**Background**

A gallery shop wants a small handmade LED-eyed robot: a wheeled runabout that trundles over its counter and floor and makes visitors stop. Visitors will pick it up and poke it. One is made a year. The maker is a small model-engineering workshop with general machine tools, printers, sheet and woodworking benches, a paint booth and an electronics bench. Outside suppliers offer casting, moulding, cutting, plating, heat treatment, springs and catalogue parts.

**Goals**

- Two white lit eyes, each in a small yellow flower.
- Speed between 0.15 and 0.25 m/s on a hard, level surface with a fresh cell.
- Runs straight, or in circles that stay on a tray 400 mm across, as chosen before each run. It keeps its setting while running.
- Runs four hours on one cell, drawing about 0.55 W.
- Carries a driver figure of 10 g that has a magnet in its feet.
- Starts and stops with one finger, at no more than 10 N.
- Stays put on a 10 degree slope when off.

**Constraints**

- Power: one 1.5 V AA cell, IEC LR6, at most 14.5 mm in diameter and 50.5 mm long, changed without tools.
- Size: at most 115 mm long, 55 mm wide and 60 mm high.
- Mass: at most 100 g with the cell, without the figure.
- Either eye takes a finger's push of 15 N from the front or the side.
- Beads and clips 1 mm thick or more must not wedge under the body.
- The drive and the cell's housing come off with a screwdriver, without unsoldering.
- Indoors, dry, on hard floors.
- Cost: at most 400 euros for one robot, working hours included.

---

**What the tray, the finger and the cell demand**

At its limit the robot weighs 110 g with its figure, or 1.08 N. Rolling needs about a tenth of that. Hands load it far more: 15 N on an eye, and I allow 10 N on a wheel when someone sets the steering. The cell gives 0.55 W / 1.5 V = 0.37 A, so four hours take 1.5 Ah.

**1. Finding room for a 50 mm cell**

With its contacts and walls the cell needs a holder 58.6 mm long.
- Crosswise, it breaks the 55 mm width.
- Behind the drive, it makes 85 + 59 = 144 mm, against 115.
- Upright, it leaves almost nothing of the 60 mm for floor clearance and a frame.

So it lies lengthwise above the motor. Its front stands on the frame and its rear on the taller gear case, which gives a slope of 13 degrees. The wedge underneath takes the circuit board. A level holder would need a pedestal about 7 mm high at the front to clear that board.

Cell and motor use 40 g of the 100. Brass is eight times as dense as ABS, so frame and housings are ABS.

**2. Slowing the motor and holding the slope**

A 130-size motor turns at 7,000 rpm under its rated load. On 16 mm tyres the speed band asks for a reduction of 24 to 39.
- A spur train with the motor set across would fit, but only the motor's own friction would hold the robot on a slope. I don't count on that.
- A worm straight on the motor with a 20-tooth wheel gives 0.29 m/s, which is too fast.
- With 24 teeth of module 0.5, that wheel would be 13 mm over its tips. Only 1.5 mm would remain below it for running room, case wall and floor clearance.

I therefore put a 10:16 spur pair ahead of a single-start worm and 20 teeth. At rated load the speed is 7,000 / 32 = 219 rpm, or 0.18 m/s. The worm's lead angle is 4.1 degrees. At a friction of 0.15 anything below 8.5 degrees holds.

At 38 % efficiency the rated 0.59 N·mm becomes 0.59 × 32 × 0.38 = 7.2 N·mm at the axle, or 0.9 N at the tyres, against 0.11 N needed. Stalled behind cell and fuse it gives 18 N·mm, or 2.3 N. That exceeds the robot's weight, so the tyres slip first. The worm's thrust is then 18 / 5 = 3.6 N, which two flanged acetal bushes take.

There is no differential. In the tightest circle each rear tyre scrubs by 10.7 / 129 = 8 %, and the narrow rear track keeps it that low.

**3. A case that opens where the shafts lie**

Motor and worm shaft lie one above the other in the middle plane, so the case splits there and both drop into half seats. A horizontal split would catch only one of them. The price is that the axle crosses the joint: a pressed-on rear wheel must be pulled before the case opens.

**4. Steering that stays where it is put**

A motor for steering would cost money and current, and the setting only changes between runs, so a hand can do it. One bent strip carries both front wheels and turns on an M2 screw. With 60 mm between the axles and 25 degrees of lock, the outermost point runs at 60 / sin 25° + 23.3 = 165 mm, a circle of 331 mm. At 20 degrees it would be 397 mm, with no margin on the tray.

A wave washer presses the strip with an estimated 40 N. Friction is 40 × 0.2 × 1.7 mm on two faces, about 27 N·mm. The whole loaded weight pushing on one wheel makes 1.08 × 20.5 = 22 N·mm. Only metal lies under that spring, so the setting can't creep away. A tab washer keeps steering from turning the locknut.

**5. Keeping beads out from under the belly**

In the tightest circle the gear case cuts about 4 mm inside the path of the plough ahead of it. With its underside at 1.2 mm, a bead slightly thicker than that could wedge there. Case and plough therefore both run 0.6 mm above the floor, 0.4 mm less than the thinnest bead. The price is a longer belly to scrape on an uneven counter. The plough is 21 mm wide against the case's 13. Its upper corners are also the steering stops, and its two screws also hold the front of the gear case.

**6. Eyes that take a finger**

LEDs on bare leads would bend. Each yellow acrylic cup sits in a socket that reaches two thirds round its stem, on an arm of the cell holder. At the arm's root, 15 N × 14.5 mm on a section 3.6 wide and about 5.7 high gives 18 MPa. The holder is printed on its floor, so its layers cross the rising arm at a slant, where printed ABS is weaker.

**7. A lever behind the driver**

A bought slide switch is the cheaper rival. I choose a lever because a thumb reaches it behind the figure, and its pin also locates the two case halves. Its cam lifts a bronze leaf off a brass pin when off, and stands clear of the leaf when on.

**8. Three volts from one cell**

White LEDs need about 3 V, so a self-starting step-up converter makes 3.1 V for both. The motor runs straight from the cell through a resettable fuse that holds 0.5 A.

Seven leads end in two keyed plugs of three and four poles, so the two can't be swapped. The lamp lead passes through an open clip on the frame.

**9. One robot a year on 400 euros**

A single moulding tool would cost more than the robot. Housings are therefore printed, and the motor, plugs and screws come from catalogues.

**Making**

- Filament-printed ABS: chassis, plough, case halves, holder, lever and rear wheels. Case halves lie on their outer faces with the pockets up. Running holes are drilled, and the press seats of pins and wheels reamed.
- Turned: shafts, pins, sleeves, bushes, eyelets and front wheels. The cups are turned, then their petals are milled.
- Hobbed: pinion and lay gear in unlike plastics, and the axle gear.
- Cut and bent sheet: steering strip (420 stainless, hardened), saddle (430, which a magnet holds), leaf and solder lugs.

**Assembly and service**

1. Melt the insert into the chassis. Fit the pivot screw, the front axle and its washers, and set the friction with the locknut.
2. Lay axle, worm shaft and motor in the left case half. Add pins and lever, slide on the right half and screw it.
3. Screw in the leaf from the rear, then press on the rear wheels with their tyres.
4. Fit the gear case from below, then the plough.
5. Solder lugs, LEDs and spring away from the plastic. Fit them to the holder, then the cups and the board.
6. Screw the holder down, push in the plugs, insert the cell and snap on the saddle.

For service, the holder comes off by three screws and the gear case by four more from below.

**Check against the brief**

- Eyes: met, two white LEDs in yellow flower-shaped cups.
- Size: met, 99.7 × 46.7 × 52 mm against 115 × 55 × 60 mm, with the steering and the lever at their widest and highest.
- Mass: met by estimate. The pieces add up to about 86 g, against 100 g.
- Speed: to be tested. At 1.5 V it is 0.18 m/s at the motor's rated load. Without load the motor would reach 7,000 / (1 - 0.59 / 2.55) = 9,100 rpm, or 0.24 m/s, which leaves little margin for a fresh cell's higher voltage. A level floor asks only about an eighth of the rated load, so I expect 0.23 m/s. If a fresh cell takes it past 0.25 m/s, the spur pair must reduce more.
- Circle: 331 mm by geometry; to be tested, as the solid rear axle's scrub widens it. Running straight and keeping the setting: to be tested, as the middle is set by eye and held by the washer's force.
- Four hours at 0.55 W: to be tested.
- Slope: the worm holds; the tyres' grip is to be tested.
- Figure: the saddle is magnetic; the hold is to be tested with the real magnet.
- Finger force: estimated at up to 4 N on and 8 N off; to be tested.
- Eye push: to be tested. The arm's 18 MPa crosses its layers at a slant, and the socket holds only 2 mm of the stem. The stress in that short glued seat must be worked out before release, and an arm that cracks must be made thicker.
- Beads: to be tested, running straight and in circles. Plough and gear case both run at 0.6 mm, so a bead of 1 mm is 1 - 0.6 = 0.4 mm too thick to get under them. In the tightest circle the gear case cuts about 4 mm inside the plough's path and must push beads aside with its own flank. The long, low belly can scrape on an uneven counter; the shop must still say how flat its counter and floor are. Straight ahead, the outer 1.2 mm of each rear tyre runs outside the plough, and in the tightest circle the whole inner tyre does. If beads jam there, that tyre needs a guard ahead of it. So low a plough will catch on carpet.
- Cell change without tools: met; the saddle lifts off by its tabs. The bay is 14.8 mm wide for a cell of at most 14.5 mm, and the spring takes up the cell's length, shortening from 3.7 to 3.5 mm for one of 50.5 mm.
- Removal with a screwdriver: met. Opening the gear case still means pulling a wheel.
- Cost: not costed. Printed housings and catalogue parts serve it; the made switch works against it. Parts and working hours must be added up against the 400 euros before the robot is built.
- The axle runs in plain greased plastic holes, which will wear first.

design.py (build123d, millimetres) builds the pieces and their assembly, and ends with product, the parts list, where each made piece names the folder of its shop programs. Its other words: bodies: what moves as one, the first standing still; joins: how the copies of a body hold; joints: a tree, each at 0 in the pose drawn; holds_by: the pair that keeps a setting, or hand, or load; stops: copies that meet at the end of a range; couples: gears, screws, belts and cables; rolls: how it runs on the floor; cables: drawn only; order: each copy with the way it comes from, and how far; show: about six seconds of the product at work; along: threaded on before the wire is fixed; bends: pressed aside as the other moves; yearly: how many are made in a year; spec: the ratings, loads, sizes and flows of such a product; drives: what moves each axis; tools: tool points with their payload. Part 1 of 2:

FILE: design.py
"""X is to the right, y to the rear, z up; the origin lies on the floor under the steering pivot."""
from math import acos, atan, copysign, cos, degrees, pi, radians, sin, tan

from build123d import *


# ---- Standard parts
m2, m2_clear, m2_head, m2_head_h = 2, 2.2, 4, 1.6
nut_flats, nut_h, locknut_h = 4, 1.6, 2.2
washer_d, washer_t = 5, 0.3
insert_d, insert_l = 3, 3.5
tapper, tapper_pitch, tapper_head, tapper_pilot, tapper_clear = 2.2, 0.8, 3.8, 1.7, 2.4  # ISO 7050 ST2.2
seat_d, seat_land = 4.1, 0.15  # its countersink
tapper_long, tapper_short, pilot_depth = 9.5, 6.5, 5.5
cell_d, cell_l = 14.3, 50.3  # IEC LR6, size AA
led_d, led_l, led_flange, led_flange_t, led_pitch, lead_d = 5, 8.6, 5.8, 1, 2.54, 0.5  # T-1 3/4
play, lead_in = 0.2, 0.3  # between printed pieces; chamfer of their seats

# ---- Shafts and their fits; every seat in plastic is knurled
shaft_d, run_bore, journal_d = 2.5, 2.6, 2.42
bush_d, bush_l, bush_flange_d, bush_flange_t = 4, 3, 5, 0.6  # the worm shaft's two bearings
motor_shaft_d, pinion_bore, rear_bore, gear_bore, contact_bore = 2, 1.95, 2, 3, 2
tight, slip, nose_off = 0.02, 0.1, 0.2  # a seat's oversize before knurling, a bush's play in its seat, a shaft's end chamfer
wheel_seat_d, gear_seat_d, lever_pin_d = rear_bore + tight, gear_bore + tight, shaft_d + tight
collar_d, collar_l = 4, 1

# ---- Steering beam and front wheels
front_wheel_d, front_wheel_t, front_hub_d, front_hub_l = 14.5, 2.2, 4.6, 1.3
front_axle_z = front_wheel_d / 2
sleeve_d, sleeve_bore, wheel_bore, end_play = 2.9, 2.1, 3, 0.3
sleeve_l = front_wheel_t + front_hub_l + end_play
beam_t, beam_w, beam_top, beam_bend_r = 0.5, 6, 10.3, 0.75
ear_x, ear_foot = 16.3, 3.4
wheel_screw_l, pivot_screw_l = 10, 8
lock = 25  # steering angle each way
tab_gap = 0.3  # between the tab washer and the plough
wave_h = 0.5  # the wave washer, 1 high when free, as the locknut squeezes it: 40 N, and 27 mN m of friction against 3 from a blocked wheel

# ---- Chassis
chassis_z = beam_top + washer_t  # the beam turns on a steel washer under the insert, so no plastic is under the spring's load
pivot_seat_z = chassis_z + insert_l
front_y, wing_x, wing_rear, wing_edge_z, wing_top_y, wing_top = -5, 14.1, 5, 12.8, -1, 15.5
step_x, step_top = 10, 16.3
catch_y, catch_l = -1, 4
catch = [(13.2, 13), (14.1, 13), (15.6, 14.2), (15.6, 16), (14.2, 17.5), (13.5, 17.5), (13.2, 15.5)]
rail_top, rail_w, deck_x, deck_rear, rail_knee_y = 13.6, 1.5, 12, 14.4, 55
rear_beam_l, rear_beam_top = 6.5, 16.5
clip_x, clip_z, clip_l, clip_d, clip_wall, clip_slit = 8.6, 16.9, 3, 1.2, 1.2, 0.6  # the lamp lead is pressed into it from above
front_mount_y, mount_x = 11.7, 3.3

# ---- Plough
plough_z = 0.6  # lifted off the floor so that the robot can run
plough_toe, plough_lip, plough_face, plough_rear = 0, 1.5, 5, 15
plough_foot_x, plough_waist_x, plough_top_x, plough_waist_z = 10.5, 9.3, 9.7, 7
plough_shoulder_z, plough_waist_r = 8.2, 2.2
plough_screw_z, plough_pocket_r = 6, 1.6

# ---- Cell holder: u runs along it from the face, w up from its underside
slope = 13
holder_y = -2
holder_at = Location((0, holder_y, step_top), (slope, 0, 0))
holder_w, holder_h, holder_end, holder_side, holder_floor, holder_rim, holder_slant = 17, 16, 1.5, 1.1, 2.3, 10.5, 5
cell_w = holder_floor + cell_d / 2
eyelet_rim, eyelet_rim_t, eyelet_bore = 3.6, 0.5, 1.4
eyelet_tube_d, eyelet_seat, eyelet_proud, eyelet_head, eyelet_head_t = 2.1, 3, 0.1, 5, 0.4
spigot_d, spigot_l, spigot_face_d, spigot_cone = 3.6, 0.8, 2.4, 0.3  # centres the spring in its solder at one end and meets the cell's nub at the other
spring_d, spring_wire, spring_fitted, spring_free, spring_coils = 4.6, 0.4, 3.7, 7.2, 3
plus_pad, plus_ramp = 1, 20  # the rear wall is thicker round the contact, and a ramp leads the cell's nub down to it
cell_u = holder_end + eyelet_head_t + spring_fitted
holder_l = cell_u + cell_l + spigot_l + eyelet_head_t + holder_end
saddle_u, saddle_l, saddle_t, saddle_bend_r, saddle_foot, saddle_corner = 10, 27, 0.3, 0.7, 4.5, 2  # steel, for the magnet of a driver figure
barb_w, barb_h, barb_l, barb_out, barb_land, barb_gap = 6.9, 2.4, 6, 0.8, 0.6, 0.4
lift_tab_w, lift_tab_l, lift_tab_flare, lift_tab_r = 3.7, 2.8, 45, 1  # leads each leg over the rim, and a nail lifts it off its barb
lift_tab_span = 10
front_screw_u, rear_screw_u, holder_screw_sink = 9, 50, 0.3
wire_slot_u, wire_slot_w, wire_slot = 6, 4, (5.4, 3)
wire_hole_d = 1.6  # behind the nose lug's tail
lug_t, lug_d, lug_eye, lug_eye_back = 0.3, 4.4, 1, 1.3
lug_root, lug_tail, lug_tail_w, lug_tip_r, lug_bend, lug_bend_r = 2.8, 4, 2.6, 1.2, 25, 0.5

# ---- Eyes
eye_x, eye_y, eye_z = 8.4, -11, 32.8  # the back of each LED's flange
cup_d, cup_mouth, cup_floor_d, cup_bore, cup_edge_r = 14.5, 10, 6.6, 5.1, 0.8
cup_lobes, lobe_r, notch_r, cup_turn = 5, 4.95, 2, 108
cup_l, cup_rim_t, cup_bell_r, cup_stem_d, cup_stem_l, cup_seat_l = 7.5, 1.3, 30, 8.4, 2.2, 2.4
lead_straight, lead_bend_r, lead_knee_z, link_z, link_lap = 3, 0.8, 27.9, 32.9, 1.8
cradle_x, cradle_d, cradle_y, cradle_jaw_z, glue_gap = 9, 11, (-14, -9.5), 34.6, 0.1  # behind each cup, takes the knock of a wall
arm_x, arm_foot, arm_top, arm_knee_y, arm_root_r, gusset = 12.6, 29.8, 35.3, -5, 1.5, 3.5  # from the cradle to the holder's corner

# ---- Drive: 10 to 16 teeth, then a single-start worm into 20 teeth, 32 to 1
module, pressure, backlash = 0.5, 20, 0.06
pinion_teeth, pinion_shift, lay_teeth, axle_teeth, rim_teeth = 10, 0.3, 16, 20, 28
pinion_l, lay_gear_w, axle_gear_w, gear_hub_d, lay_hub_l, axle_hub_l = 4.5, 3, 4, 5, 1.5, 2
worm_pitch_d, worm_l, worm_boss_d, worm_boss_l, worm_root_w = 7, 7, 4.5, 0.5, 0.35
worm_lead = pi * module
lead_angle = degrees(atan(module / worm_pitch_d))
wheelbase, tyre_d, tyre_w, tyre_bore, tyre_seat_d = 60, 16, 2, 11.2, 11.6
rear_hub_d, rear_hub_l, rear_lip_d, rear_lip_w, rear_rim_w = 4.6, 2.1, 12.6, 0.9, 0.8
axle_l, lay_shaft_l, lay_shaft_y, spur_centres = 24.8, 22.8, 44.4, 6.65
axle_z = tyre_d / 2
lay_z = axle_z + (axle_teeth * module + worm_pitch_d) / 2
motor_z = lay_z - spur_centres
motor_y, motor_l, motor_d, motor_h = 44, 25, 20.1, 15.1  # FA-130
motor_nose, motor_tail = (6.15, 1.7), (10, 2.3)  # diameter and length of its two bosses
motor_shaft_l, motor_shaft_out = 38, 9.4  # overall, and ahead of the can
tag_x, tag_y, tag_l, tag_h = 3.2, 21.6, 1.8, 2.2
capacitor_d, capacitor_l = 2, 3.4
gear_room_y, pinion_room_l, lay_room_l = 47.2, 8.5, 6
pinion_y = gear_room_y + 1.2
ratio = lay_teeth / pinion_teeth * axle_teeth

# ---- Gearbox case
case_x, case_floor, case_front, case_rear, case_roof = 6.5, plough_z, deck_rear + play, 73.5, 18.7
bulkhead_top, cab_front, cab_top, tongue_t, tongue_l = 20, 55.4, 44, 2.5, 5.7
rear_mount_y, rear_tongue_t = case_rear + 3, 4
case_screws, case_screw_sink = [(52.5, 25.5), (69.7, 6.5)], 3
case_pegs, peg_d, peg_l = [(16.8, 17.6), (49.5, 3.8)], 2, 2
peg_slot_l, peg_slot_depth = 2.6, 2.5  # in the right half

# ---- Switch
lever_y, lever_z, lever_pin_l = 61, 38, 12.8
lever_x, lever_tip_t, lever_tip_l, lever_l = -3.7, 1.8, 3.2, 14
lever_t, lever_w, lever_lean, lever_throw = 3.5, 4.4, 12, 30
cam_r, cam_hub_r, cam_tip_r, cam_angle, cam_room_top = 8.5, 2.8, 0.4, 25, 42.8
cam_room_x = play - lever_x
leaf_t, leaf_w, leaf_nose_w, leaf_bend_r, leaf_lean, leaf_free = 0.3, 9.6, 6, 0.6, 5, 2
leaf_y, leaf_z, leaf_screw_x, leaf_hole = 71.2, 21.2, 2.6, 2.3  # its seat and its two screws
leaf_tag, leaf_tag_r, leaf_eye, leaf_knee, leaf_taper = 4.9, 2, 3.5, 3.2, (4, 14)  # from the screws, along the leaf
leaf_nose, leaf_under, leaf_over = 3.1, 1.3, 4.4  # height of the nose, and the rise of its two flanks
contact_d, contact_l, contact_z = 2.5, 10.2, 34
contact_tip, contact_neck = (contact_bore + tight, 2.5), (1.5, 7.4, 8.7)  # diameter and length; diameter, from and to
contact_y = leaf_y + leaf_t / 2 - (contact_z - leaf_z - leaf_knee) * tan(radians(leaf_lean)) - (leaf_t + contact_d) / 2 / cos(radians(leaf_lean))

# ---- Converter: it hangs parts down under the holder, and its two sockets look to the right
board_w, board_l, board_t, board_u, tape_t = 15, 17, 0.8, 37.5, 0.5
board_at = holder_at * Location((0, board_u, -tape_t), (180, 0, 0))
socket_y = {3: 4.2, 4: -3.6}  # by the number of poles: three for the holder's leads, four for the gearbox's
pole_pitch, socket_l, socket_h, socket_wall = 1, 5.4, 3.2, 0.5  # Molex Pico-Clasp
plug_in, plug_out, wire_d = 3.8, 1.6, 0.8

UP, DOWN, LEFT, RIGHT, FRONT, REAR = (0, 0, 1), (0, 0, -1), (-1, 0, 0), (1, 0, 0), (0, -1, 0), (0, 1, 0)
ON_BASE = (Align.CENTER, Align.CENTER, Align.MIN)


# ---- Shared features
def outline(plane, points):
    """A closed polygon on a plane."""
    return plane * Face(Wire.make_polygon(points))


def turned(points):
    """A half section of (radius, z) points, for a revolve about z."""
    return outline(Plane.XZ, points)


def shaft_section(points):
    """The same for a solid shaft, closed along its axis."""
    return turned([(0, points[0][1]), *points, (0, points[-1][1])])


def across(x):
    """The plane of a side view at x; its coordinates are y and z."""
    return Plane.YZ.offset(x)


def block(xs, ys, zs, mode=Mode.SUBTRACT):
    """A square pocket, or a pad, between pairs of limits."""
    with Locations(tuple(sum(pair) / 2 for pair in (xs, ys, zs))):
        Box(*(abs(b - a) for a, b in (xs, ys, zs)), mode=mode)


def bore(at, along, d, depth, mode=Mode.SUBTRACT):
    """A round pocket, or a boss, from a point along a direction."""
    with Locations(Plane(at, z_dir=along)):
        Cylinder(d / 2, depth, align=ON_BASE, mode=mode)


def mouth(at, along, d, size=lead_in):
    """The lead-in chamfer of a bore that starts at a point."""
    with Locations(Plane(at, z_dir=along)):
        Cone(d / 2 + size, d / 2 - size, 2 * size, align=ON_BASE, mode=Mode.SUBTRACT)


def screw_seat(at, along, depth, sunk):
    """Clearance hole and 90 degree seat for an ISO 7050 screw whose head's top lies at a point."""
    r, head = tapper_clear / 2, seat_d / 2
    section = [(0, -sunk), (head, -sunk), (head, seat_land), (r, seat_land + head - r), (r, depth), (0, depth)]
    add(Plane(at, z_dir=along) * Solid.revolve(turned(section), 360, Axis.Z), mode=Mode.SUBTRACT)


def polar(r, angle):
    return r * cos(radians(angle)), r * sin(radians(angle))


def in_holder(x, u, w):
    return (holder_at * Pos(x, u, w)).position


def slope_z(y):
    """Height of the holder's underside."""
    return step_top + (y - holder_y) * tan(radians(slope))


def tip_d(teeth, shift=0):
    return module * (teeth + 2 + 2 * shift)


def gear_outline(teeth, shift=0):
    """Involute teeth, the first one on +x."""
    pitch, tip = teeth * module / 2, tip_d(teeth, shift) / 2
    base, root = pitch * cos(radians(pressure)), tip - 2.25 * module
    involute = lambda r: tan(acos(base / r)) - acos(base / r)
    thick = module * (pi / 2 + 2 * shift * tan(radians(pressure))) - backlash
    half = lambda r: degrees(thick / (2 * pitch) + involute(pitch) - involute(max(r, base)))
    start = max(base, root)
    radii = [start + (tip - start) * k / 4 for k in range(5)]
    edges = []
    for k in range(teeth):
        at = lambda r, turn: Vector(polar(r, k * 360 / teeth + turn))
        for side in (-1, 1):
            edges.append(Edge.make_spline([at(r, side * half(r)) for r in radii]))
            if start > root:
                edges.append(Edge.make_line(at(root, side * half(root)), at(start, side * half(start))))
        edges.append(Edge.make_three_point_arc(at(tip, -half(tip)), at(tip, 0), at(tip, half(tip))))
        edges.append(Edge.make_three_point_arc(at(root, half(root)), at(root, 180 / teeth), at(root, 360 / teeth - half(root))))
    return Face(Wire(edges))


def strip(plane, points, thickness, radius):
    """The section of a bent strip, from the corners of its middle line."""
    with BuildSketch(plane) as section:
        with BuildLine():
            FilletPolyline(points, radius=radius + thickness / 2)
        trace(line_width=thickness)
    return section.sketch


# ---- Chassis and plough
def make_chassis():
    inner, outer = case_x + play, case_x + play + rail_w
    bay_front, bay_rear = motor_y - motor_l - 0.3, motor_y + 0.3
    window_rear = case_rear + play
    with BuildPart() as chassis:
        # Frame: a deck, two rails that step in ahead of the rear wheels, and the window for the gearbox
        with BuildSketch(Plane.XY.offset(chassis_z)):
            side = [(deck_x, 0), (deck_x, bay_rear + 2), (outer, bay_rear + 6), (outer, window_rear + 1), (case_x, window_rear + 4)]
            Polygon(*side, *[(-x, y) for x, y in reversed(side)], align=None)
        extrude(amount=wing_top - chassis_z)
        fall = [(deck_rear, wing_top), (rail_knee_y, rail_top), (window_rear + rear_beam_l, rail_top), (window_rear + rear_beam_l, wing_top)]
        extrude(outline(across(0), fall), deck_x, both=True, mode=Mode.SUBTRACT)
        block((-inner, inner), (deck_rear, window_rear), (chassis_z, wing_top))
        block((rail_w - deck_x, deck_x - rail_w), (bay_front, bay_rear), (chassis_z, wing_top))
        chamfer(chassis.faces().sort_by(Axis.Z)[0].inner_wires()[0].edges(), lead_in)
        arch = [(wheelbase + y, chassis_z + z) for y, z in ((-2, 0), (2, 0), (1.6, 0.4), (-1.6, 0.4))]  # clears the rear hubs
        extrude(outline(across(0), arch), outer, both=True, mode=Mode.SUBTRACT)
        wing = [(front_y, chassis_z), (wing_rear, chassis_z), (wing_rear, wing_top), (wing_top_y, wing_top), (front_y, wing_edge_z)]
        extrude(outline(across(-wing_x), wing), 2 * wing_x, dir=RIGHT)
        fillet(chassis.edges().filter_by(Axis.Z).group_by(Axis.Y)[0], 1.2)
        with BuildSketch(across(0)) as step:
            Polygon((front_y, chassis_z), (wing_rear, chassis_z), (wing_rear, step_top), (front_y, step_top), align=None)
            fillet(step.vertices().group_by(Axis.X)[0].sort_by(Axis.Y)[-1], 2.5)
        extrude(amount=step_x, both=True)
        for hand in (-1, 1):
            extrude(outline(Plane.XZ.offset(-catch_y), [(hand * x, z) for x, z in catch]), catch_l, dir=REAR)
        # Ramp under the cell holder
        ramp = [(holder_y, chassis_z), (deck_rear, chassis_z), (deck_rear, slope_z(deck_rear)), (holder_y, step_top)]
        extrude(outline(across(-case_x), ramp), 2 * case_x, dir=RIGHT)
        # Clip for the lamp lead
        reach = clip_d / 2 + clip_wall
        block((case_x, clip_x + reach), (deck_rear - clip_l, deck_rear), (wing_top, clip_z + reach), Mode.ADD)
        bore((clip_x, deck_rear, clip_z), FRONT, clip_d, clip_l)
        block((clip_x - clip_slit / 2, clip_x + clip_slit / 2), (deck_rear - clip_l, deck_rear), (clip_z, clip_z + reach))
        # Rear beam
        block((-case_x, case_x), (window_rear, window_rear + rear_beam_l), (chassis_z, rear_beam_top), Mode.ADD)
        fillet(chassis.edges().filter_by(Axis.Z).group_by(Axis.Y)[-1], 1.5)
        # Seat of the steering pivot's insert, and the pilots of the tapping screws
        bore((0, 0, chassis_z), UP, insert_d, 10)
        bore((0, 0, pivot_seat_z), UP, m2_head + 2 * play, 10)
        mouth((0, 0, pivot_seat_z), DOWN, insert_d)
        for x in (-mount_x, mount_x):
            bore((x, front_mount_y, chassis_z), UP, tapper_pilot, pilot_depth)
            bore((x, rear_mount_y, chassis_z), UP, tapper_pilot, rear_beam_top - chassis_z)
        bore(in_holder(0, front_screw_u, 0), -Plane(holder_at).z_dir, tapper_pilot, pilot_depth)
    return chassis.part


def plough_front_view():
    side = [(plough_foot_x, plough_z), (plough_waist_x, plough_waist_z), (plough_top_x, plough_shoulder_z), (plough_top_x, chassis_z)]
    with BuildSketch() as view:
        Polygon(*side, *[(-x, z) for x, z in reversed(side)], align=None)
        fillet(view.vertices().group_by(Axis.Y)[1], plough_waist_r)
    return view.sketch


def stop_y(x):
    """Where the steering beam's rear edge lies at full lock."""
    return beam_w / 2 / cos(radians(lock)) + x * tan(radians(lock))


plough_pocket = (case_x + play, case_front - tongue_l - play)  # half width and front


def make_plough():
    with BuildPart() as plough:
        extrude(Plane.XZ.offset(-plough_toe) * plough_front_view(), plough_rear - plough_toe, dir=REAR)
        blade = [(plough_toe, plough_lip), (plough_face, plough_waist_z), (plough_face, chassis_z), (plough_toe, chassis_z)]
        extrude(outline(across(0), blade), plough_foot_x, both=True, mode=Mode.SUBTRACT)
        # The two upper corners are the steering stops
        swing = [(0, stop_y(0)), (-deck_x, stop_y(deck_x)), (-deck_x, 0), (deck_x, 0), (deck_x, stop_y(deck_x))]
        extrude(outline(Plane.XY.offset(plough_waist_z), swing), chassis_z, dir=UP, mode=Mode.SUBTRACT)
        # Pocket for the gearbox's tongue
        with BuildSketch(Plane.XY.offset(chassis_z)):
            with Locations((0, plough_pocket[1])):
                RectangleRounded(2 * plough_pocket[0], 2 * tongue_l, plough_pocket_r, align=(Align.CENTER, Align.MIN))
        extrude(amount=-tongue_t, mode=Mode.SUBTRACT)
        for x in (-mount_x, mount_x):
            screw_seat((x, front_mount_y, plough_screw_z), UP, tapper_long, plough_screw_z)
    return plough.part


# ---- Steering
beam_line = [(side * (ear_x - beam_t / 2), z) for side, z in ((-1, ear_foot - beam_top), (-1, -beam_t / 2), (1, -beam_t / 2), (1, ear_foot - beam_top))]


def make_steering_beam():
    """Spring-tempered, so that a hand may force it against its stops. Its top face is z = 0."""
    with BuildPart() as beam:
        extrude(strip(Plane.XZ, beam_line, beam_t, beam_bend_r), beam_w / 2, both=True)
        with BuildSketch(Plane.YZ):
            with Locations((0, ear_foot - beam_top + beam_w)):
                SlotOverall(2 * beam_w, beam_w, rotation=90)
            with Locations((0, front_axle_z - beam_top)):
                Circle(m2_clear / 2, mode=Mode.SUBTRACT)
        extrude(amount=ear_x, both=True, mode=Mode.INTERSECT)
        Hole(m2_clear / 2)
    return beam.part


def make_tab_washer():
    """Its square tail meets the plough, so that steering cannot turn the locknut."""
    with BuildPart() as washer:
        with BuildSketch():
            Circle(washer_d / 2)
            Rectangle(washer_d, plough_face - tab_gap, align=(Align.CENTER, Align.MIN))
            Circle(m2_clear / 2, mode=Mode.SUBTRACT)
        extrude(amount=washer_t)
    return washer.part


front_wheel_section = [(front_wheel_d / 2 - 0.3, 0), (front_wheel_d / 2, 0.3), (front_wheel_d / 2, front_wheel_t - 0.3), (front_wheel_d / 2 - 0.3, front_wheel_t),
                       (front_hub_d / 2, front_wheel_t), (front_hub_d / 2, front_wheel_t + front_hub_l - 0.2), (front_hub_d / 2 - 0.2, front_wheel_t + front_hub_l)]


def make_front_wheel():
    """The outer face is z = 0, the hub points to +z."""
    length = front_wheel_t + front_hub_l
    with BuildPart() as wheel:
        revolve(turned([(0, 0), *front_wheel_section, (0, length)]), Axis.Z)
        Hole(wheel_bore / 2)
        mouth((0, 0, length), DOWN, wheel_bore)
    return wheel.part


def make_wheel_sleeve():
    r = sleeve_d / 2
    with BuildPart() as sleeve:
        revolve(turned([(0, 0), (r, 0), (r, sleeve_l - 0.1), (r - 0.1, sleeve_l), (0, sleeve_l)]), Axis.Z)
        Hole(sleeve_bore / 2)
    return sleeve.part


# ---- Gearbox
bush_ys = (gear_room_y, wheelbase + worm_l / 2 + worm_boss_l + play)  # the two thrust faces


def case_half(hand):
    """What both halves share; hand is 1 for the right one and -1 for the left."""
    tongue_z, motor_back, gears_y = chassis_z - tongue_t, motor_y - motor_l, motor_y + 0.1
    rear_tongue_z, rear_end = chassis_z - rear_tongue_t, case_rear + play + rear_beam_l
    half, out = (0, hand * case_x), (hand, 0, 0)
    side = [(plough_rear + play, case_floor), (case_rear - 3, case_floor), (case_rear, case_floor + 3), (case_rear, rear_tongue_z), (rear_end, rear_tongue_z),
            (rear_end, chassis_z), (case_rear, chassis_z), (case_rear, cab_top - 1), (case_rear - 1, cab_top), (cab_front, cab_top),
            (cab_front, slope_z(cab_front)), (gears_y, slope_z(gears_y)), (gears_y, case_roof), (motor_back + 7, case_roof), (motor_back + 5.7, bulkhead_top),
            (case_front, bulkhead_top), (case_front, chassis_z), (case_front - tongue_l, chassis_z), (case_front - tongue_l, tongue_z), (plough_rear + play, tongue_z)]
    with BuildPart() as case:
        extrude(outline(across(0), side), case_x, dir=out)
        chamfer(case.edges().filter_by(Axis.Z).group_by(Axis.Y)[0].sort_by(Axis((0, 0, 0), out))[-1], 1)
        # Motor bay: the flats of the can lie between floor and roof, its bosses in half seats
        block(half, (motor_back - 0.1, gears_y), (motor_z - motor_h / 2 - 0.1, motor_z + motor_h / 2 + 0.1))
        block((0, hand * (tag_x + 1.6)), (motor_back + 0.8, motor_back + 5.6), (motor_z, bulkhead_top))
        bore((0, motor_back, motor_z), FRONT, motor_tail[0] + play, motor_tail[1] + play)
        bore((0, motor_back, motor_z), FRONT, motor_shaft_d + 1, motor_back - case_front)
        bore((0, motor_y, motor_z), REAR, motor_nose[0] + slip / 2, gear_room_y - motor_y)
        # Rooms of the gears, which run in grease
        hub_room = axle_gear_w / 2 + axle_hub_l + 0.3
        bore((0, gear_room_y, motor_z), REAR, tip_d(pinion_teeth, pinion_shift) + 1, pinion_room_l)
        bore((0, gear_room_y, lay_z), REAR, tip_d(lay_teeth) + 1, lay_room_l)
        bore((0, gear_room_y, lay_z), REAR, worm_pitch_d + 2 * module + 0.8, wheelbase + worm_l / 2 + worm_boss_l - gear_room_y)
        bore((0, wheelbase, axle_z), out, tip_d(axle_teeth) + 0.7, axle_gear_w / 2 + 0.5)
        bore((0, wheelbase, axle_z), out, gear_hub_d + 1, hub_room)
        bore((0, wheelbase, axle_z), out, run_bore, case_x)
        mouth((hand * hub_room, wheelbase, axle_z), out, run_bore)
        # Half seats of the two bushes, which also key the halves to each other; they leave room, so that the screws cannot squeeze a bush onto its journal
        bore((0, gears_y, lay_z), REAR, bush_d + slip, bush_ys[1] + bush_l + 0.5 - gears_y)
        bore((0, bush_ys[0] - bush_flange_t, lay_z), REAR, bush_flange_d + play, bush_ys[1] - bush_ys[0] + 2 * bush_flange_t)
        # Room of the switch, open to the rear; the leaf's foot is screwed to its floor, which falls away under the tag and the blade
        block((0, hand * cam_room_x), (lever_y - cam_hub_r - play, case_rear), (lever_z - cam_hub_r - play, cam_room_top))
        foot, knee, deep = leaf_z - leaf_tag - 0.3, leaf_z + leaf_knee - 0.5, contact_y - contact_d / 2 - 0.6
        room = [(case_rear, foot), (leaf_y - 1, foot), (leaf_y - 1, leaf_z - leaf_eye + 1), (leaf_y, leaf_z - leaf_eye + 1), (leaf_y, knee),
                (deep, contact_z - contact_d), (deep, lever_z), (case_rear, lever_z)]
        extrude(outline(across(0), room), leaf_w / 2 + play, dir=out, mode=Mode.SUBTRACT)
        bore((hand * leaf_screw_x, leaf_y, leaf_z), FRONT, tapper_pilot, tapper_short + play)
        # Screws to the chassis from below, and from the holder above
        bore((hand * mount_x, front_mount_y, tongue_z), UP, tapper_clear, tongue_t)
        screw_seat((hand * mount_x, rear_mount_y, rear_tongue_z), UP, rear_tongue_t, 1)
        bore(in_holder(hand * mount_x, rear_screw_u, 0), -Plane(holder_at).z_dir, tapper_pilot, pilot_depth)
    return case.part


def make_gearbox_left():
    with BuildPart() as case:
        add(case_half(-1))
        # The lever's slot; its ends are the stops
        on, off = (Location((lever_y, lever_z), angle) for angle in (lever_lean, lever_lean - lever_throw))
        corners = [on * Pos(-lever_w / 2, 0), off * Pos(lever_w / 2, 0), off * Pos(lever_w / 2, lever_l), on * Pos(-lever_w / 2, lever_l)]
        extrude(outline(across(0), [c.position for c in corners]), cam_room_x, dir=LEFT, mode=Mode.SUBTRACT)
        # The switch's two pins are fast in this half
        block((-case_x, -cam_room_x), (lever_y, case_rear), (contact_z - contact_d, lever_z), Mode.ADD)
        for y, z, d in ((lever_y, lever_z, shaft_d), (contact_y, contact_z, contact_bore)):
            bore((0, y, z), LEFT, d, case_x)
        mouth((-cam_room_x, lever_y, lever_z), LEFT, shaft_d, nose_off)
        for y, z in case_screws:
            bore((0, y, z), LEFT, tapper_pilot, case_x)
        for y, z in case_pegs:
            bore((0, y, z), RIGHT, peg_d, peg_l, Mode.ADD)
        chamfer(case.edges().group_by(Axis.X)[-1], 0.3)
    return case.part


def make_gearbox_right():
    with BuildPart() as case:
        add(case_half(1))
        # This half slides off the switch's two pins
        for x, y, z in ((cam_room_x, lever_y, lever_z), (leaf_w / 2 + play, contact_y, contact_z)):
            bore((0, y, z), RIGHT, run_bore, case_x)
            mouth((x, y, z), RIGHT, run_bore, nose_off)
        for y, z in case_screws:
            screw_seat((case_x - case_screw_sink, y, z), LEFT, case_x, case_screw_sink)
        # The lever pin locates this half; the pegs only keep it from turning, in slots that point at that pin
        for y, z in case_pegs:
            with BuildSketch(Plane((0, y, z), x_dir=(0, lever_y - y, lever_z - z), z_dir=RIGHT)):
                SlotOverall(peg_slot_l, peg_d + play)
            extrude(amount=peg_slot_depth, mode=Mode.SUBTRACT)
            chamfer(case.edges(Select.LAST).group_by(Axis.X)[0], lead_in)
    return case.part


def make_bush():
    """Its flange's face, z = 0, takes the thrust: 0.05 MPa m/s when the tyres slip."""
    r, flange = bush_d / 2, bush_flange_d / 2
    with BuildPart() as bush:
        revolve(shaft_section([(flange, 0), (flange, -bush_flange_t), (r, -bush_flange_t), (r, -bush_l)]), Axis.Z)
        Hole(shaft_d / 2)
        mouth((0, 0, 0), DOWN, shaft_d, nose_off)
    return bush.part


def make_pinion():
    with BuildPart() as pinion:
        extrude(gear_outline(pinion_teeth, pinion_shift), pinion_l, dir=UP)
        Hole(pinion_bore / 2)
        mouth((0, 0, pinion_l), DOWN, pinion_bore)
    return pinion.part


def make_lay_gear():
    """Its hub is the worm shaft's front thrust face."""
    with BuildPart() as gear:
        extrude(gear_outline(lay_teeth), lay_gear_w, dir=UP)
        Cylinder(gear_hub_d / 2, lay_gear_w + lay_hub_l, align=ON_BASE)
        Hole(gear_bore / 2)
        mouth((0, 0, lay_gear_w + lay_hub_l), DOWN, gear_bore)
    return gear.part


def shaft_end(d, z):
    """The chamfered end of a shaft at z, from its face to its side."""
    return [(d / 2 - nose_off, z), (d / 2, z - copysign(nose_off, z))]


lay_seat = (wheelbase - gear_room_y - play, wheelbase - gear_room_y - play - lay_hub_l - lay_gear_w)  # from and to, on the worm shaft
worm_front = [*shaft_end(journal_d, wheelbase - lay_shaft_y), (journal_d / 2, lay_seat[0]), (gear_seat_d / 2, lay_seat[0] - lead_in),
              (gear_seat_d / 2, lay_seat[1]), (collar_d / 2, lay_seat[1]), (collar_d / 2, worm_l / 2)]
worm_back = [(worm_boss_d / 2, -worm_l / 2), (worm_boss_d / 2, -worm_l / 2 - worm_boss_l), (journal_d / 2, -worm_l / 2 - worm_boss_l),
             *shaft_end(journal_d, wheelbase - lay_shaft_y - lay_shaft_l)[::-1]]


def make_worm_shaft():
    """Right-handed, one start; z = 0 is the middle of the thread. The lay gear's seat lies toward +z, and the boss behind takes the thrust."""
    tip, depth = worm_pitch_d / 2 + module, 2.25 * module
    with BuildPart() as worm:
        Cylinder(tip, worm_l)
        flank = (depth + 0.2) * tan(radians(pressure))
        for turn in range(-3, 3):
            z = (turn + 0.25) * worm_lead
            gap = [(tip - depth, z - worm_root_w / 2), (tip + 0.2, z - worm_root_w / 2 - flank), (tip + 0.2, z + worm_root_w / 2 + flank), (tip - depth, z + worm_root_w / 2)]
            sweep(turned(gap), Edge.make_helix(worm_lead, worm_lead, tip, center=(0, 0, z)), is_frenet=True, mode=Mode.SUBTRACT)
        for section in (worm_front, worm_back):
            revolve(shaft_section(section), Axis.Z)
    return worm.part


axle_shoulder, axle_seat = case_x + play, (axle_gear_w / 2 + axle_hub_l, -axle_gear_w / 2)
axle_front = [*shaft_end(wheel_seat_d, axle_l / 2), (wheel_seat_d / 2, axle_shoulder), (shaft_d / 2, axle_shoulder), (shaft_d / 2, axle_seat[0]),
              (gear_seat_d / 2, axle_seat[0] - lead_in), (gear_seat_d / 2, axle_seat[1]), (collar_d / 2, axle_seat[1]), (collar_d / 2, axle_seat[1] - collar_l)]
axle_back = [(shaft_d / 2, axle_seat[1] - collar_l), (shaft_d / 2, -axle_shoulder), (wheel_seat_d / 2, -axle_shoulder), *shaft_end(wheel_seat_d, -axle_l / 2)[::-1]]


def make_rear_axle():
    """The gear is pressed up to the collar, and each wheel up to a shoulder that sets its end play."""
    with BuildPart() as axle:
        revolve(shaft_section(axle_front + axle_back), Axis.Z)
    return axle.part


def make_axle_gear():
    """Teeth slanted by the worm's lead angle; z = 0 is their middle."""
    twist = degrees(axle_gear_w * tan(radians(lead_angle)) / (axle_teeth * module / 2))
    with BuildPart() as gear:
        section = Location((0, 0, -axle_gear_w / 2), -twist / 2) * gear_outline(axle_teeth)
        add(Solid.extrude_linear_with_rotation(section, (0, 0, 0), (0, 0, axle_gear_w), twist))
        Cylinder(gear_hub_d / 2, axle_gear_w / 2 + axle_hub_l, align=ON_BASE)
        Hole(gear_bore / 2)
        mouth((0, 0, axle_gear_w / 2 + axle_hub_l), DOWN, gear_bore)
    return gear.part


rear_wheel_l = rear_rim_w + tyre_w + rear_lip_w + rear_hub_l


def make_rear_wheel():
    groove, seat, lip = rear_rim_w + tyre_w, tyre_seat_d / 2, rear_lip_d / 2
    face = groove + rear_lip_w
    with BuildPart() as wheel:
        extrude(gear_outline(rim_teeth), rear_rim_w, dir=UP)
        revolve(shaft_section([(seat, 0), (seat, groove), (lip, groove + lip - seat), (lip, face - nose_off), (lip - nose_off, face),
                               (rear_hub_d / 2, face), (rear_hub_d / 2, rear_wheel_l)]), Axis.Z)
        Hole(rear_bore / 2)
        mouth((0, 0, rear_wheel_l), DOWN, rear_bore, nose_off / 2)
    return wheel.part


def make_tyre():
    with BuildPart() as tyre:
        Cylinder(tyre_d / 2, tyre_w, align=ON_BASE)
        Hole(tyre_bore / 2)
    return tyre.part


# ---- Switch
def make_switch_lever():
    """As it stands when on: z is the pivot, +x to the rear, +y up.

    On, the cam stands 0.5 clear of the leaf's nose. It lifts the nose by 1.9 and snaps past it; the leaf then presses the lever on its
    other stop, with the contact 0.5 open. Greased, the tip takes 3 to 4 N to switch on and 5 to 8 N to switch off.
    """
    tip = Vector(polar(cam_r - cam_tip_r, cam_angle))
    flanks = [cam_angle + side * degrees(acos((cam_hub_r - cam_tip_r) / tip.length)) for side in (-1, 1)]
    with BuildPart() as lever:
        with BuildSketch():
            Circle(cam_hub_r)
            Polygon(polar(cam_hub_r, flanks[0]), *[tip + polar(cam_tip_r, a) for a in flanks], polar(cam_hub_r, flanks[1]), align=None)
            with Locations(tip):
                Circle(cam_tip_r)
        extrude(amount=-2 * lever_x)
        with BuildSketch():
            with Locations(polar((lever_l - lever_w / 2) / 2, 90 + lever_lean)):
                SlotOverall(lever_l + lever_w / 2, lever_w, rotation=90 + lever_lean)
        extrude(amount=lever_t)
        neck = lever_l - lever_tip_l
        thinning = [(neck - 3, lever_t), (neck, lever_tip_t), (lever_l, lever_tip_t), (lever_l, lever_t)]
        extrude(outline(Plane.YZ.rotated((0, 0, lever_lean)), thinning), lever_w, both=True, mode=Mode.SUBTRACT)
        Hole(run_bore / 2)
    return lever.part


lever_pin_section = [*shaft_end(lever_pin_d, lever_pin_l / 2), *shaft_end(lever_pin_d, -lever_pin_l / 2)[::-1]]


def make_lever_pin():
    """Knurled at its +z end."""
    with BuildPart() as pin:
        revolve(shaft_section(lever_pin_section), Axis.Z)
    return pin.part


leaf_nose_x = lever_z - leaf_z
leaf_back = leaf_t / 2 - (leaf_nose_x - leaf_under - leaf_knee) * tan(radians(leaf_lean))
leaf_line = [(-leaf_tag, leaf_t / 2), (leaf_knee, leaf_t / 2), (leaf_nose_x - leaf_under, leaf_back), (leaf_nose_x, leaf_back - leaf_nose), (leaf_nose_x + leaf_over, leaf_back)]


def leaf_plan(taper, end):
    """Seen square to its foot, with the places where the blade's taper begins and ends, and where the leaf ends."""
    side = [(-leaf_tag, leaf_w / 2), (taper[0], leaf_w / 2), (taper[1], leaf_nose_w / 2), (end, leaf_nose_w / 2)]
    with BuildSketch() as plan:
        Polygon(*[(x, -y) for x, y in side], *reversed(side), align=None)
        fillet(plan.vertices().group_by(Axis.X)[0], leaf_tag_r)
        with GridLocations(0, 2 * leaf_screw_x, 1, 2):
            Circle(leaf_hole / 2, mode=Mode.SUBTRACT)
        with Locations((-leaf_eye, 0)):
            Circle(lug_eye / 2, mode=Mode.SUBTRACT)
    return plan.sketch


def make_contact_leaf():
    """The foot lies on z = 0, and x runs from its screws to the nose. The knee is bent leaf_free degrees further, so that
    drawing the screws down presses the blade on the contact pin with 1.5 N; at the top of the cam it bears 460 MPa."""
    with BuildPart() as leaf:
        extrude(strip(Plane.XZ, leaf_line, leaf_t, leaf_bend_r), leaf_w / 2, both=True)
        extrude(leaf_plan(leaf_taper, leaf_line[-1][0] + leaf_t), 2 * leaf_nose, both=True, mode=Mode.INTERSECT)
    return leaf.part


contact_section = [*shaft_end(*contact_tip), (contact_tip[0] / 2, 0), (contact_d / 2, 0), (contact_d / 2, -contact_neck[1]), (contact_neck[0] / 2, -contact_neck[1]),
                   (contact_neck[0] / 2, -contact_neck[2]), (contact_d / 2, -contact_neck[2]), *shaft_end(contact_d, -contact_l)[::-1]]


def make_contact_pin():
    """Its knurled tip goes into the left half up to the shoulder at z = 0; its lead is soldered round the neck beforehand."""
    with BuildPart() as pin:
        revolve(shaft_section(contact_section), Axis.Z)
    return pin.part


# ---- Cell holder
def eye_cradle():
    """The right one, where it stands on the robot: a socket that reaches two thirds round the cup's stem, on an arm; the LED's leads pass its gap."""
    corner = [(0, holder_h), (holder_end, holder_h), (holder_end + holder_slant, holder_rim), (0, holder_rim)]
    root = [tuple(in_holder(0, u, w))[1:] for u, w in corner]
    with BuildPart() as cradle:
        bore((eye_x, cradle_y[0], eye_z), REAR, cradle_d, cradle_y[1] - cradle_y[0], Mode.ADD)
        block((0, cradle_x), cradle_y, (0, cradle_jaw_z))
        arm = [(eye_y, arm_foot), (eye_y, arm_top), (cradle_y[1], arm_top), *root[1:], (cradle_y[1], arm_foot)]
        extrude(outline(across(cradle_x), arm), arm_x - cradle_x, dir=RIGHT)
        # The arm keeps its width up to the holder's face, and runs out along the flank
        taper = [(arm_x, arm_knee_y), (arm_x, root[2][0]), (cradle_x, root[2][0])]
        extrude(outline(Plane.XY, taper), arm_top, dir=UP, mode=Mode.SUBTRACT)
        extrude(outline(across(cradle_x), root), cradle_x - holder_w / 2 + holder_side, dir=LEFT)
        fillet(cradle.edges().sort_by_distance(in_holder(cradle_x, 0, (holder_rim + holder_h) / 2))[0], arm_root_r)
        bore((eye_x, eye_y, eye_z), FRONT, led_flange + 2 * glue_gap, cup_l)
        bore((eye_x, eye_y - led_flange_t, eye_z), FRONT, cup_stem_d + 2 * glue_gap, cup_l)
        mouth((eye_x, cradle_y[0], eye_z), REAR, cup_stem_d + 2 * glue_gap)
    return cradle.part


def make_cell_holder():
    """The bay takes one IEC LR6 (AA) cell, negative end to the face."""
    outer, inner = holder_w / 2, holder_w / 2 - holder_side
    bay_end, head_room = holder_l - holder_end - plus_pad, eyelet_head + 2 * play
    cradle = holder_at.inverse() * eye_cradle()
    with BuildPart() as holder:
        block((-outer, outer), (0, holder_l), (0, holder_h), Mode.ADD)
        fillet(holder.edges().filter_by(Axis.Y).group_by(Axis.Z)[-1], 2)
        side = [(inner - gusset, holder_end), (inner, holder_end + gusset), (inner, bay_end)]
        extrude(outline(Plane.XY.offset(holder_floor), side + [(-x, u) for x, u in reversed(side)]), holder_h, dir=UP, mode=Mode.SUBTRACT)
        with BuildSketch(Plane.YZ):
            Polygon((holder_end, holder_h), (holder_end + holder_slant, holder_rim), (holder_l - holder_end - holder_slant, holder_rim), (holder_l - holder_end, holder_h), align=None)
        extrude(amount=outer, both=True, mode=Mode.SUBTRACT)
        # The plus contact's head is sunk under the foot of the ramp
        ramp_w = cell_w + head_room / 2 + play
        ramp = [(bay_end, ramp_w), (bay_end + (holder_h - ramp_w) * tan(radians(plus_ramp)), holder_h), (bay_end, holder_h)]
        extrude(outline(across(0), ramp), inner, both=True, mode=Mode.SUBTRACT)
        bore((0, bay_end, cell_w), REAR, head_room, plus_pad)
        # A barb on each side catches the saddle; its underside is square, so that a falling cell cannot wedge the legs open
        barb = [(outer, barb_w), (outer + barb_out, barb_w), (outer + barb_out, barb_w + barb_land), (outer, barb_w + barb_h)]
        for hand in (-1, 1):
            extrude(outline(Plane.XZ.offset(-saddle_u - saddle_l / 2), [(hand * x, w) for x, w in barb]), barb_l / 2, both=True)
        add([cradle, cradle.mirror(Plane.YZ)])
        bore((0, 0, cell_w), REAR, eyelet_seat, holder_l)
        # The negative lead goes in through the face and out through the left flank
        bore((0, 0, wire_slot_w), REAR, wire_hole_d, holder_end)
        with BuildSketch(Plane.YZ):
            with Locations((wire_slot_u, wire_slot_w)):
                SlotOverall(*wire_slot)
        extrude(amount=-outer, mode=Mode.SUBTRACT)
        for x, u in holder_screws:
            screw_seat((x, u, holder_floor - holder_screw_sink), DOWN, holder_floor, holder_screw_sink + 0.1)
    return holder.part


saddle_x, saddle_w = (holder_w + saddle_t) / 2 + 0.05, cell_w + (cell_d + saddle_t) / 2
saddle_line = [(-saddle_x, saddle_foot), (-saddle_x, saddle_w), (saddle_x, saddle_w), (saddle_x, saddle_foot)]
lift_tab = [(saddle_x, lift_tab_w), tuple(Vector(saddle_x, lift_tab_w) + polar(lift_tab_l, lift_tab_flare - 90))[:2]]
saddle_tab_line = [*[(-x, w) for x, w in reversed(lift_tab)], *saddle_line[1:3], *lift_tab]
saddle_window = (barb_l + 2 * play, barb_h + barb_gap + play)
saddle_window_w = barb_w - barb_gap + saddle_window[1] / 2


def make_saddle():
    """Lies on the cell and keeps it in; its legs spring over the holder's barbs, and 5 N on a tab frees one."""
    with BuildPart() as saddle:
        extrude(strip(Plane.XZ, saddle_tab_line, saddle_t, saddle_bend_r), lift_tab_span / 2, both=True)
        fillet(saddle.edges().filter_by(lambda e: abs(e.length - saddle_t) < 0.01).group_by(Axis.Z)[0], lift_tab_r)
        extrude(strip(Plane.XZ, saddle_line, saddle_t, saddle_bend_r), saddle_l / 2, both=True)
        ends = saddle.edges().filter_by(Axis.X).filter_by(lambda e: abs(e.center().Y) > lift_tab_span / 2 + 1)
        fillet(ends.group_by(Axis.Z)[0], saddle_corner)
        with BuildSketch(Plane.YZ):
            with Locations((0, saddle_window_w)):
                Rectangle(*saddle_window)
        extrude(amount=holder_w, both=True, mode=Mode.SUBTRACT)
    return saddle.part


holder_screws = [(0, front_screw_u), (-mount_x, rear_screw_u), (mount_x, rear_screw_u)]
lug_line = [(-lug_d / 2, lug_t / 2), (lug_root, lug_t / 2), Vector(lug_root, lug_t / 2) + Vector(polar(lug_tail, lug_bend))]
lug_tail_at = Location((lug_root, 0, lug_t / 2), (0, -lug_bend, 0))  # x runs along the tail's middle plane


def make_solder_lug():
    """The ring lies on z = 0, and the tail rises toward +x."""
    with BuildPart() as lug:
        extrude(strip(Plane.XZ, lug_line, lug_t, lug_bend_r), lug_tail_w / 2, both=True)
        fillet(lug.edges().filter_by(lambda e: abs(e.length - lug_t) < 0.01).group_by(Axis.X)[-1], lug_tip_r)
        block((-lug_d, 0), (-lug_d, lug_d), (0, lug_t))
        Cylinder(lug_d / 2, lug_t, align=ON_BASE)
        Hole(m2_clear / 2)
        with Locations(lug_tail_at * Pos(lug_tail - lug_eye_back, 0, 0)):
            Cylinder(lug_eye / 2, 2 * lug_t, mode=Mode.SUBTRACT)
    return lug.part


eyelet_neck, eyelet_floor = -eyelet_proud - holder_end, -1
eyelet_back = eyelet_neck - eyelet_head_t - spigot_l
eyelet_body = [(eyelet_tube_d / 2, 0), ((eyelet_seat + tight) / 2, 0), ((eyelet_seat + tight) / 2, eyelet_neck), (eyelet_head / 2, eyelet_neck),
               (eyelet_head / 2, eyelet_neck - eyelet_head_t), (spigot_d / 2, eyelet_neck - eyelet_head_t), (spigot_d / 2, eyelet_back + spigot_cone), (spigot_face_d / 2, eyelet_back)]


def eyelet_blank(top):
    """As turned, with its tube up to top and drilled from there."""
    r = eyelet_bore / 2
    with BuildPart() as blank:
        revolve(turned([(0, eyelet_floor), (r, eyelet_floor + 0.6 * r), (r, top), (eyelet_tube_d / 2, top), *eyelet_body, (0, eyelet_back)]), Axis.Z)
    return blank.part


def make_eyelet():
    """Knurled fast in the wall. Its rim is rolled over the lug against its own shoulder, z = 0, so the joint holds no plastic."""
    with BuildPart() as eyelet:
        with BuildSketch(Plane.XZ) as rim:
            with Locations((eyelet_bore / 2, lug_t)):
                Rectangle((eyelet_rim - eyelet_bore) / 2, eyelet_rim_t, align=Align.MIN)
            fillet(rim.vertices().group_by(Axis.Y)[-1], 0.4)
        revolve(axis=Axis.Z)
        add(eyelet_blank(lug_t))
    return eyelet.part


def make_cell_spring():
    with BuildPart() as spring:
        Cylinder(spring_d / 2, spring_fitted, align=ON_BASE)
        Hole(spring_d / 2 - spring_wire)
    return spring.part


nose_at = holder_at * Plane((0, -eyelet_proud, cell_w), x_dir=DOWN, z_dir=FRONT).location
plus_at = holder_at * Plane((0, holder_l + eyelet_proud, cell_w), x_dir=UP, z_dir=REAR).location


# ---- Eyes and converter
cup_rim = cup_d / 2 + 0.1  # as turned, before the petals are cut
cup_inside = [(cup_mouth / 2 + 0.4, cup_l), (cup_mouth / 2, cup_l - 0.4), (cup_floor_d / 2, cup_seat_l), (cup_bore / 2, cup_seat_l)]
cup_outside = [(cup_rim - cup_edge_r, cup_l), (cup_rim, cup_l - cup_edge_r), (cup_rim, cup_l - cup_rim_t), (cup_stem_d / 2, cup_stem_l), (cup_stem_d / 2, 0)]


def cup_petals():
    with BuildSketch() as petals:
        with PolarLocations(cup_d / 2 - lobe_r, cup_lobes):
            Circle(lobe_r)
        fillet(petals.vertices().filter_by(lambda v: Vector(v).length < cup_d / 2 - 0.5), notch_r)
    return petals.sketch


def make_eye_cup():
    """A five-petalled bell; its stem fits a 5 mm (T-1 3/4) LED and stands on its flange at z = 0."""
    with BuildPart() as cup:
        with BuildSketch(Plane.XZ):
            with BuildLine():
                Polyline(cup_outside[0], *cup_inside, (cup_bore / 2, 0), cup_outside[4], cup_outside[3])
                RadiusArc(cup_outside[3], cup_outside[2], cup_bell_r)
                Line(cup_outside[2], cup_outside[1])
                RadiusArc(cup_outside[1], cup_outside[0], -cup_edge_r)
            make_face()
        revolve(axis=Axis.Z)
        extrude(cup_petals(), cup_l + 1, dir=UP, mode=Mode.INTERSECT)
    return cup.part


def led(hand):
    """A 5 mm LED that looks along -y. The cathode is bent down to the nose, the anode across to the other eye."""
    origin, r = Vector(hand * eye_x, eye_y, eye_z), led_d / 2
    bend_y = lead_straight + lead_bend_r
    cross_y = bend_y + lead_d * (hand < 0)
    on_lug = [(nose_at * lug_tail_at * Pos(along, hand * 0.3, (lug_t + lead_d) / 2)).position - origin for along in (0.8, lug_tail - 0.6)]
    cathode = [(0, 0, -led_pitch / 2), (0, bend_y, -led_pitch / 2), (0, bend_y, lead_knee_z - eye_z), *on_lug]
    anode = [(0, 0, led_pitch / 2), (0, cross_y, led_pitch / 2), (-hand * (eye_x + link_lap), cross_y, link_z - eye_z)]
    with BuildPart() as lamp:
        with BuildSketch():
            with BuildLine():
                Polyline((0, -led_l), (0, 0), (led_flange / 2, 0), (led_flange / 2, -led_flange_t), (r, -led_flange_t), (r, r - led_l))
                RadiusArc((r, r - led_l), (0, -led_l), r)
            make_face()
        revolve(axis=Axis.Y)
        for corners in (cathode, anode):
            with BuildLine() as path:
                FilletPolyline(corners, radius=lead_bend_r)
            with BuildSketch(Plane(corners[0], z_dir=REAR)):
                Circle(lead_d / 2)
            sweep(path=path.wire())
    return lamp.part


def make_led_left():
    return led(-1)


def make_led_right():
    return led(1)


def make_converter():
    with BuildPart() as board:
        with BuildSketch():
            Rectangle(board_w, board_l)
        extrude(amount=board_t)
    return board.part


def make_foam_tape():
    with BuildPart() as tape:
        with BuildSketch():
            RectangleRounded(board_w - 1, board_l - 1, 1)
        extrude(amount=tape_t)
    return tape.part


# ---- Bought parts
def make_motor_can():
    """The front face is z = 0, the shaft points to +z and the two tags to -y."""
    with BuildPart() as can:
        with BuildSketch():
            Circle(motor_d / 2)
            Rectangle(motor_d, motor_h, mode=Mode.INTERSECT)
        extrude(amount=-motor_l)
        fillet(can.edges().group_by(Axis.Z)[-1], 0.8)
        bore((0, 0, 0), UP, *motor_nose, Mode.ADD)
        bore((0, 0, -motor_l), DOWN, *motor_tail, Mode.ADD)
        bore((0, 0, motor_nose[1]), DOWN, motor_shaft_d + 0.06, motor_nose[1] + motor_l + motor_tail[1])
        for x in (-tag_x, tag_x):
            block((x - 0.15, x + 0.15), (-motor_h / 2 - tag_h, -motor_h / 2), (tag_y - motor_y - tag_l / 2, tag_y - motor_y + tag_l / 2), Mode.ADD)
    return can.part


def make_motor_shaft():
    with BuildPart() as shaft:
        Cylinder(motor_shaft_d / 2, motor_shaft_l, align=ON_BASE)
        chamfer(shaft.edges().filter_by(GeomType.CIRCLE), nose_off)
    return shaft.part


def make_capacitor():
    with BuildPart() as capacitor:
        Cylinder(capacitor_d / 2, capacitor_l)
        fillet(capacitor.edges().filter_by(GeomType.CIRCLE), 0.6)
        Cylinder(lead_d / 2, 2 * tag_x + 1.6)
    return capacitor.part


def make_cell():
    r, shoulder = cell_d / 2, cell_l - 1.2
    with BuildPart() as cell:
        revolve(turned([(0, 0), (r - 0.4, 0), (r, 0.5), (r, shoulder - 0.5), (r - 0.4, shoulder), (2.55, shoulder), (2.55, cell_l), (0, cell_l)]), Axis.Z)
    return cell.part


def cross_recess(top):
    """Phillips size 0."""
    for plane in (Plane.XZ, Plane.YZ):
        extrude(outline(plane, [(-1.05, top), (-0.3, top - 1.1), (0.3, top - 1.1), (1.05, top)]), 0.22, both=True, mode=Mode.SUBTRACT)


def make_pan_screw(d, length, head_d, head_h, point=0.25):
    r = head_d / 2
    with BuildPart() as screw:
        with BuildSketch(Plane.XZ):
            with BuildLine():
                Polyline((0.6 * r, head_h), (0, head_h), (0, -length), (max(d / 2 - point, 0.2), -length), (d / 2, point - length), (d / 2, 0), (r, 0), (r, 0.45 * head_h))
                RadiusArc((r, 0.45 * head_h), (0.6 * r, head_h), -1.2)
            make_face()
        revolve(axis=Axis.Z)
        cross_recess(head_h)
    return screw.part

def make_countersunk_screw(length):
    """The top of the head is z = 0."""
    r, head = tapper / 2, tapper_head / 2
    with BuildPart() as screw:
        revolve(turned([(0, 0), (head, 0), (head, -0.3), (r, r - head - 0.3), (r, 1.5 - length), (0.2, -length), (0, -length)]), Axis.Z)
        cross_recess(0)
    return screw.part


def make_nut(insert=0):
    r = nut_flats / 2
    with BuildPart() as nut:
        with BuildSketch():
            RegularPolygon(r, 6, major_radius=False)
        extrude(amount=nut_h)
        revolve(turned([(0, 0), (r - 0.02, 0), (r + 0.4, 0.3), (r + 0.4, nut_h - 0.3), (r - 0.02, nut_h), (0, nut_h)]), Axis.Z, mode=Mode.INTERSECT)
        if insert:
            revolve(turned([(0, nut_h), (r - 0.1, nut_h), (r - 0.4, nut_h + insert), (0, nut_h + insert)]), Axis.Z)
        Hole(m2 / 2)
    return nut.part


def make_washer(thickness):
    with BuildPart() as washer:
        Cylinder(washer_d / 2, thickness, align=ON_BASE)
        Hole(m2_clear / 2)
    return washer.part


def make_insert():
    with BuildPart() as insert:
        bore((0, 0, 0), DOWN, insert_d, insert_l, Mode.ADD)
        Hole(m2 / 2)
    return insert.part


def make_plug(poles, grip=tight):
    """The socket's mouth is x = 0 and its sole z = 0; a rib off the middle keys the plug."""
    half = (poles + 1) * pole_pitch / 2 + grip
    with BuildPart() as plug:
        block((-plug_in, plug_out), (-half, half), (socket_wall, socket_h - 2 * socket_wall), Mode.ADD)
        chamfer(plug.edges().group_by(Axis.X)[0], nose_off)
        block((nose_off - plug_in, 0), (-half, pole_pitch - half), (socket_h - 2 * socket_wall, socket_h - socket_wall), Mode.ADD)
        block((plug_out - socket_wall, plug_out), (-half - socket_wall, half + socket_wall), (socket_wall, socket_h - socket_wall), Mode.ADD)
    return plug.part


def make_socket(poles):
    half, plug = (poles + 1) * pole_pitch / 2 + socket_wall, make_plug(poles, 0)
    with BuildPart() as socket:
        block((-socket_l, 0), (-half, half), (0, socket_h), Mode.ADD)
        add(plug, mode=Mode.SUBTRACT)
    return socket.part


def facing(at, along, x_dir=None):
    """Places a piece with its origin at a point and its z along a direction."""
    return Plane(at, x_dir=x_dir, z_dir=along).location


def lengthwise(y, z, way=1):
    return facing((0, y, z), (0, way, 0), RIGHT)


def crosswise(x, y, z, way=1):
    return facing((x, y, z), (way, 0, 0), REAR)


def upside_down(x, y, z):
    return facing((x, y, z), DOWN, RIGHT)


wheel_screw_x = ear_x + nut_h + sleeve_l
rear_wheel_x = axle_shoulder + rear_wheel_l
under_beam = beam_top - beam_t
socket_at = {poles: board_at * Pos(board_w / 2, y, board_t) for poles, y in socket_y.items()}
leaf_at = facing((0, leaf_y, leaf_z), REAR, UP)
sides = (-1, 1)

if __name__ == "__main__":
    bush, nut, eyelet, lug, cup = make_bush(), make_nut(), make_eyelet(), make_solder_lug(), make_eye_cup()
    front_wheel, sleeve, rear_wheel, tyre = make_front_wheel(), make_wheel_sleeve(), make_rear_wheel(), make_tyre()
    wheel_screw, leaf_screw = make_pan_screw(m2, wheel_screw_l, m2_head, m2_head_h), make_pan_screw(tapper, tapper_short, 4.2, 1.8, 1.7)
    long_screw, short_screw = make_countersunk_screw(tapper_long), make_countersunk_screw(tapper_short)
    assembly = Compound(children=[
        Location() * make_chassis(),  # Chassis-1
        Location() * make_plough(),  # Plough-1
        Location((0, 0, beam_top)) * make_steering_beam(),  # Steering beam-1
        Location((0, 0, pivot_seat_z)) * make_insert(),  # Insert-1
        Location((0, 0, pivot_seat_z)) * make_pan_screw(m2, pivot_screw_l, m2_head, m2_head_h),  # Pivot screw-1
        Location((0, 0, beam_top)) * make_washer(washer_t),  # Washer-1
        Location((0, 0, under_beam - wave_h - washer_t)) * make_tab_washer(),  # Tab washer-1
        Location((0, 0, under_beam - wave_h)) * make_washer(wave_h),  # Wave washer-1
        upside_down(0, 0, under_beam - wave_h - washer_t) * make_nut(locknut_h - nut_h),  # Locknut-1
        *[crosswise(s * (wheel_screw_x - end_play / 2), 0, front_axle_z, -s) * front_wheel for s in sides],  # Front wheel
        *[crosswise(s * wheel_screw_x, 0, front_axle_z, -s) * sleeve for s in sides],  # Wheel sleeve
        *[crosswise(s * wheel_screw_x, 0, front_axle_z, s) * wheel_screw for s in sides],  # Wheel screw
        *[crosswise(s * x, 0, front_axle_z, s) * nut for s in sides for x in (ear_x, ear_x - beam_t - nut_h)],  # Nut
        Location() * make_gearbox_left(),  # Gearbox left-1
        Location() * make_gearbox_right(),  # Gearbox right-1
        lengthwise(motor_y, motor_z) * make_motor_can(),  # Motor-1
        lengthwise(motor_y + motor_shaft_out - motor_shaft_l, motor_z) * make_motor_shaft(),  # Motor shaft-1
        crosswise(0, tag_y + tag_l / 2 + lead_d / 2, motor_z + motor_h / 2 + 1.2) * make_capacitor(),  # Capacitor-1
        lengthwise(pinion_y + pinion_l, motor_z, -1) * make_pinion(),  # Pinion-1
        lengthwise(wheelbase - lay_seat[1], lay_z, -1) * make_lay_gear(),  # Lay gear-1
        lengthwise(wheelbase, lay_z, -1) * make_worm_shaft(),  # Worm shaft-1
        *[lengthwise(y, lay_z, -s) * bush for y, s in zip(bush_ys, sides)],  # Bush
        crosswise(0, wheelbase, axle_z, -1) * make_rear_axle(),  # Rear axle-1
        crosswise(0, wheelbase, axle_z, -1) * make_axle_gear(),  # Axle gear-1
        *[crosswise(s * rear_wheel_x, wheelbase, axle_z, -s) * rear_wheel for s in sides],  # Rear wheel
        *[crosswise(s * (rear_wheel_x - rear_rim_w), wheelbase, axle_z, -s) * tyre for s in sides],  # Tyre
        crosswise(lever_x, lever_y, lever_z) * make_switch_lever(),  # Switch lever-1
        crosswise(lever_pin_l / 2 - case_x, lever_y, lever_z, -1) * make_lever_pin(),  # Lever pin-1
        leaf_at * make_contact_leaf(),  # Contact leaf-1
        *[leaf_at * Pos(0, s * leaf_screw_x, leaf_t) * leaf_screw for s in sides],  # Leaf screw
        crosswise(-cam_room_x, contact_y, contact_z, -1) * make_contact_pin(),  # Contact pin-1
        *[crosswise(case_x - case_screw_sink, y, z) * long_screw for y, z in case_screws],  # Long screw
        *[upside_down(s * mount_x, front_mount_y, plough_screw_z) * long_screw for s in sides],  # Long screw
        *[upside_down(s * mount_x, rear_mount_y, chassis_z - rear_tongue_t) * long_screw for s in sides],  # Long screw
        *[holder_at * Pos(x, u, holder_floor - holder_screw_sink) * short_screw for x, u in holder_screws],  # Short screw
        board_at * Pos(0, 0, -tape_t) * make_foam_tape(),  # Foam tape-1
        board_at * make_converter(),  # Converter-1
        socket_at[3] * make_socket(3),  # Holder socket-1
        socket_at[3] * make_plug(3),  # Holder plug-1
        socket_at[4] * make_socket(4),  # Gearbox socket-1
        socket_at[4] * make_plug(4),  # Gearbox plug-1
        holder_at * make_cell_holder(),  # Cell holder-1
        *[end * lug for end in (nose_at, plus_at)],  # Solder lug
        *[end * eyelet for end in (nose_at, plus_at)],  # Eyelet
        holder_at * lengthwise(holder_end + eyelet_head_t, cell_w) * make_cell_spring(),  # Cell spring-1
        holder_at * lengthwise(cell_u, cell_w) * make_cell(),  # Cell-1
        holder_at * Pos(0, saddle_u + saddle_l / 2, 0) * make_saddle(),  # Saddle-1
        Location((-eye_x, eye_y, eye_z)) * make_led_left(),  # LED left-1
        Location((eye_x, eye_y, eye_z)) * make_led_right(),  # LED right-1
        *[Location((s * eye_x, eye_y - led_flange_t, eye_z), (90, 0, cup_turn)) * cup for s in sides],  # Eye cup
    ])
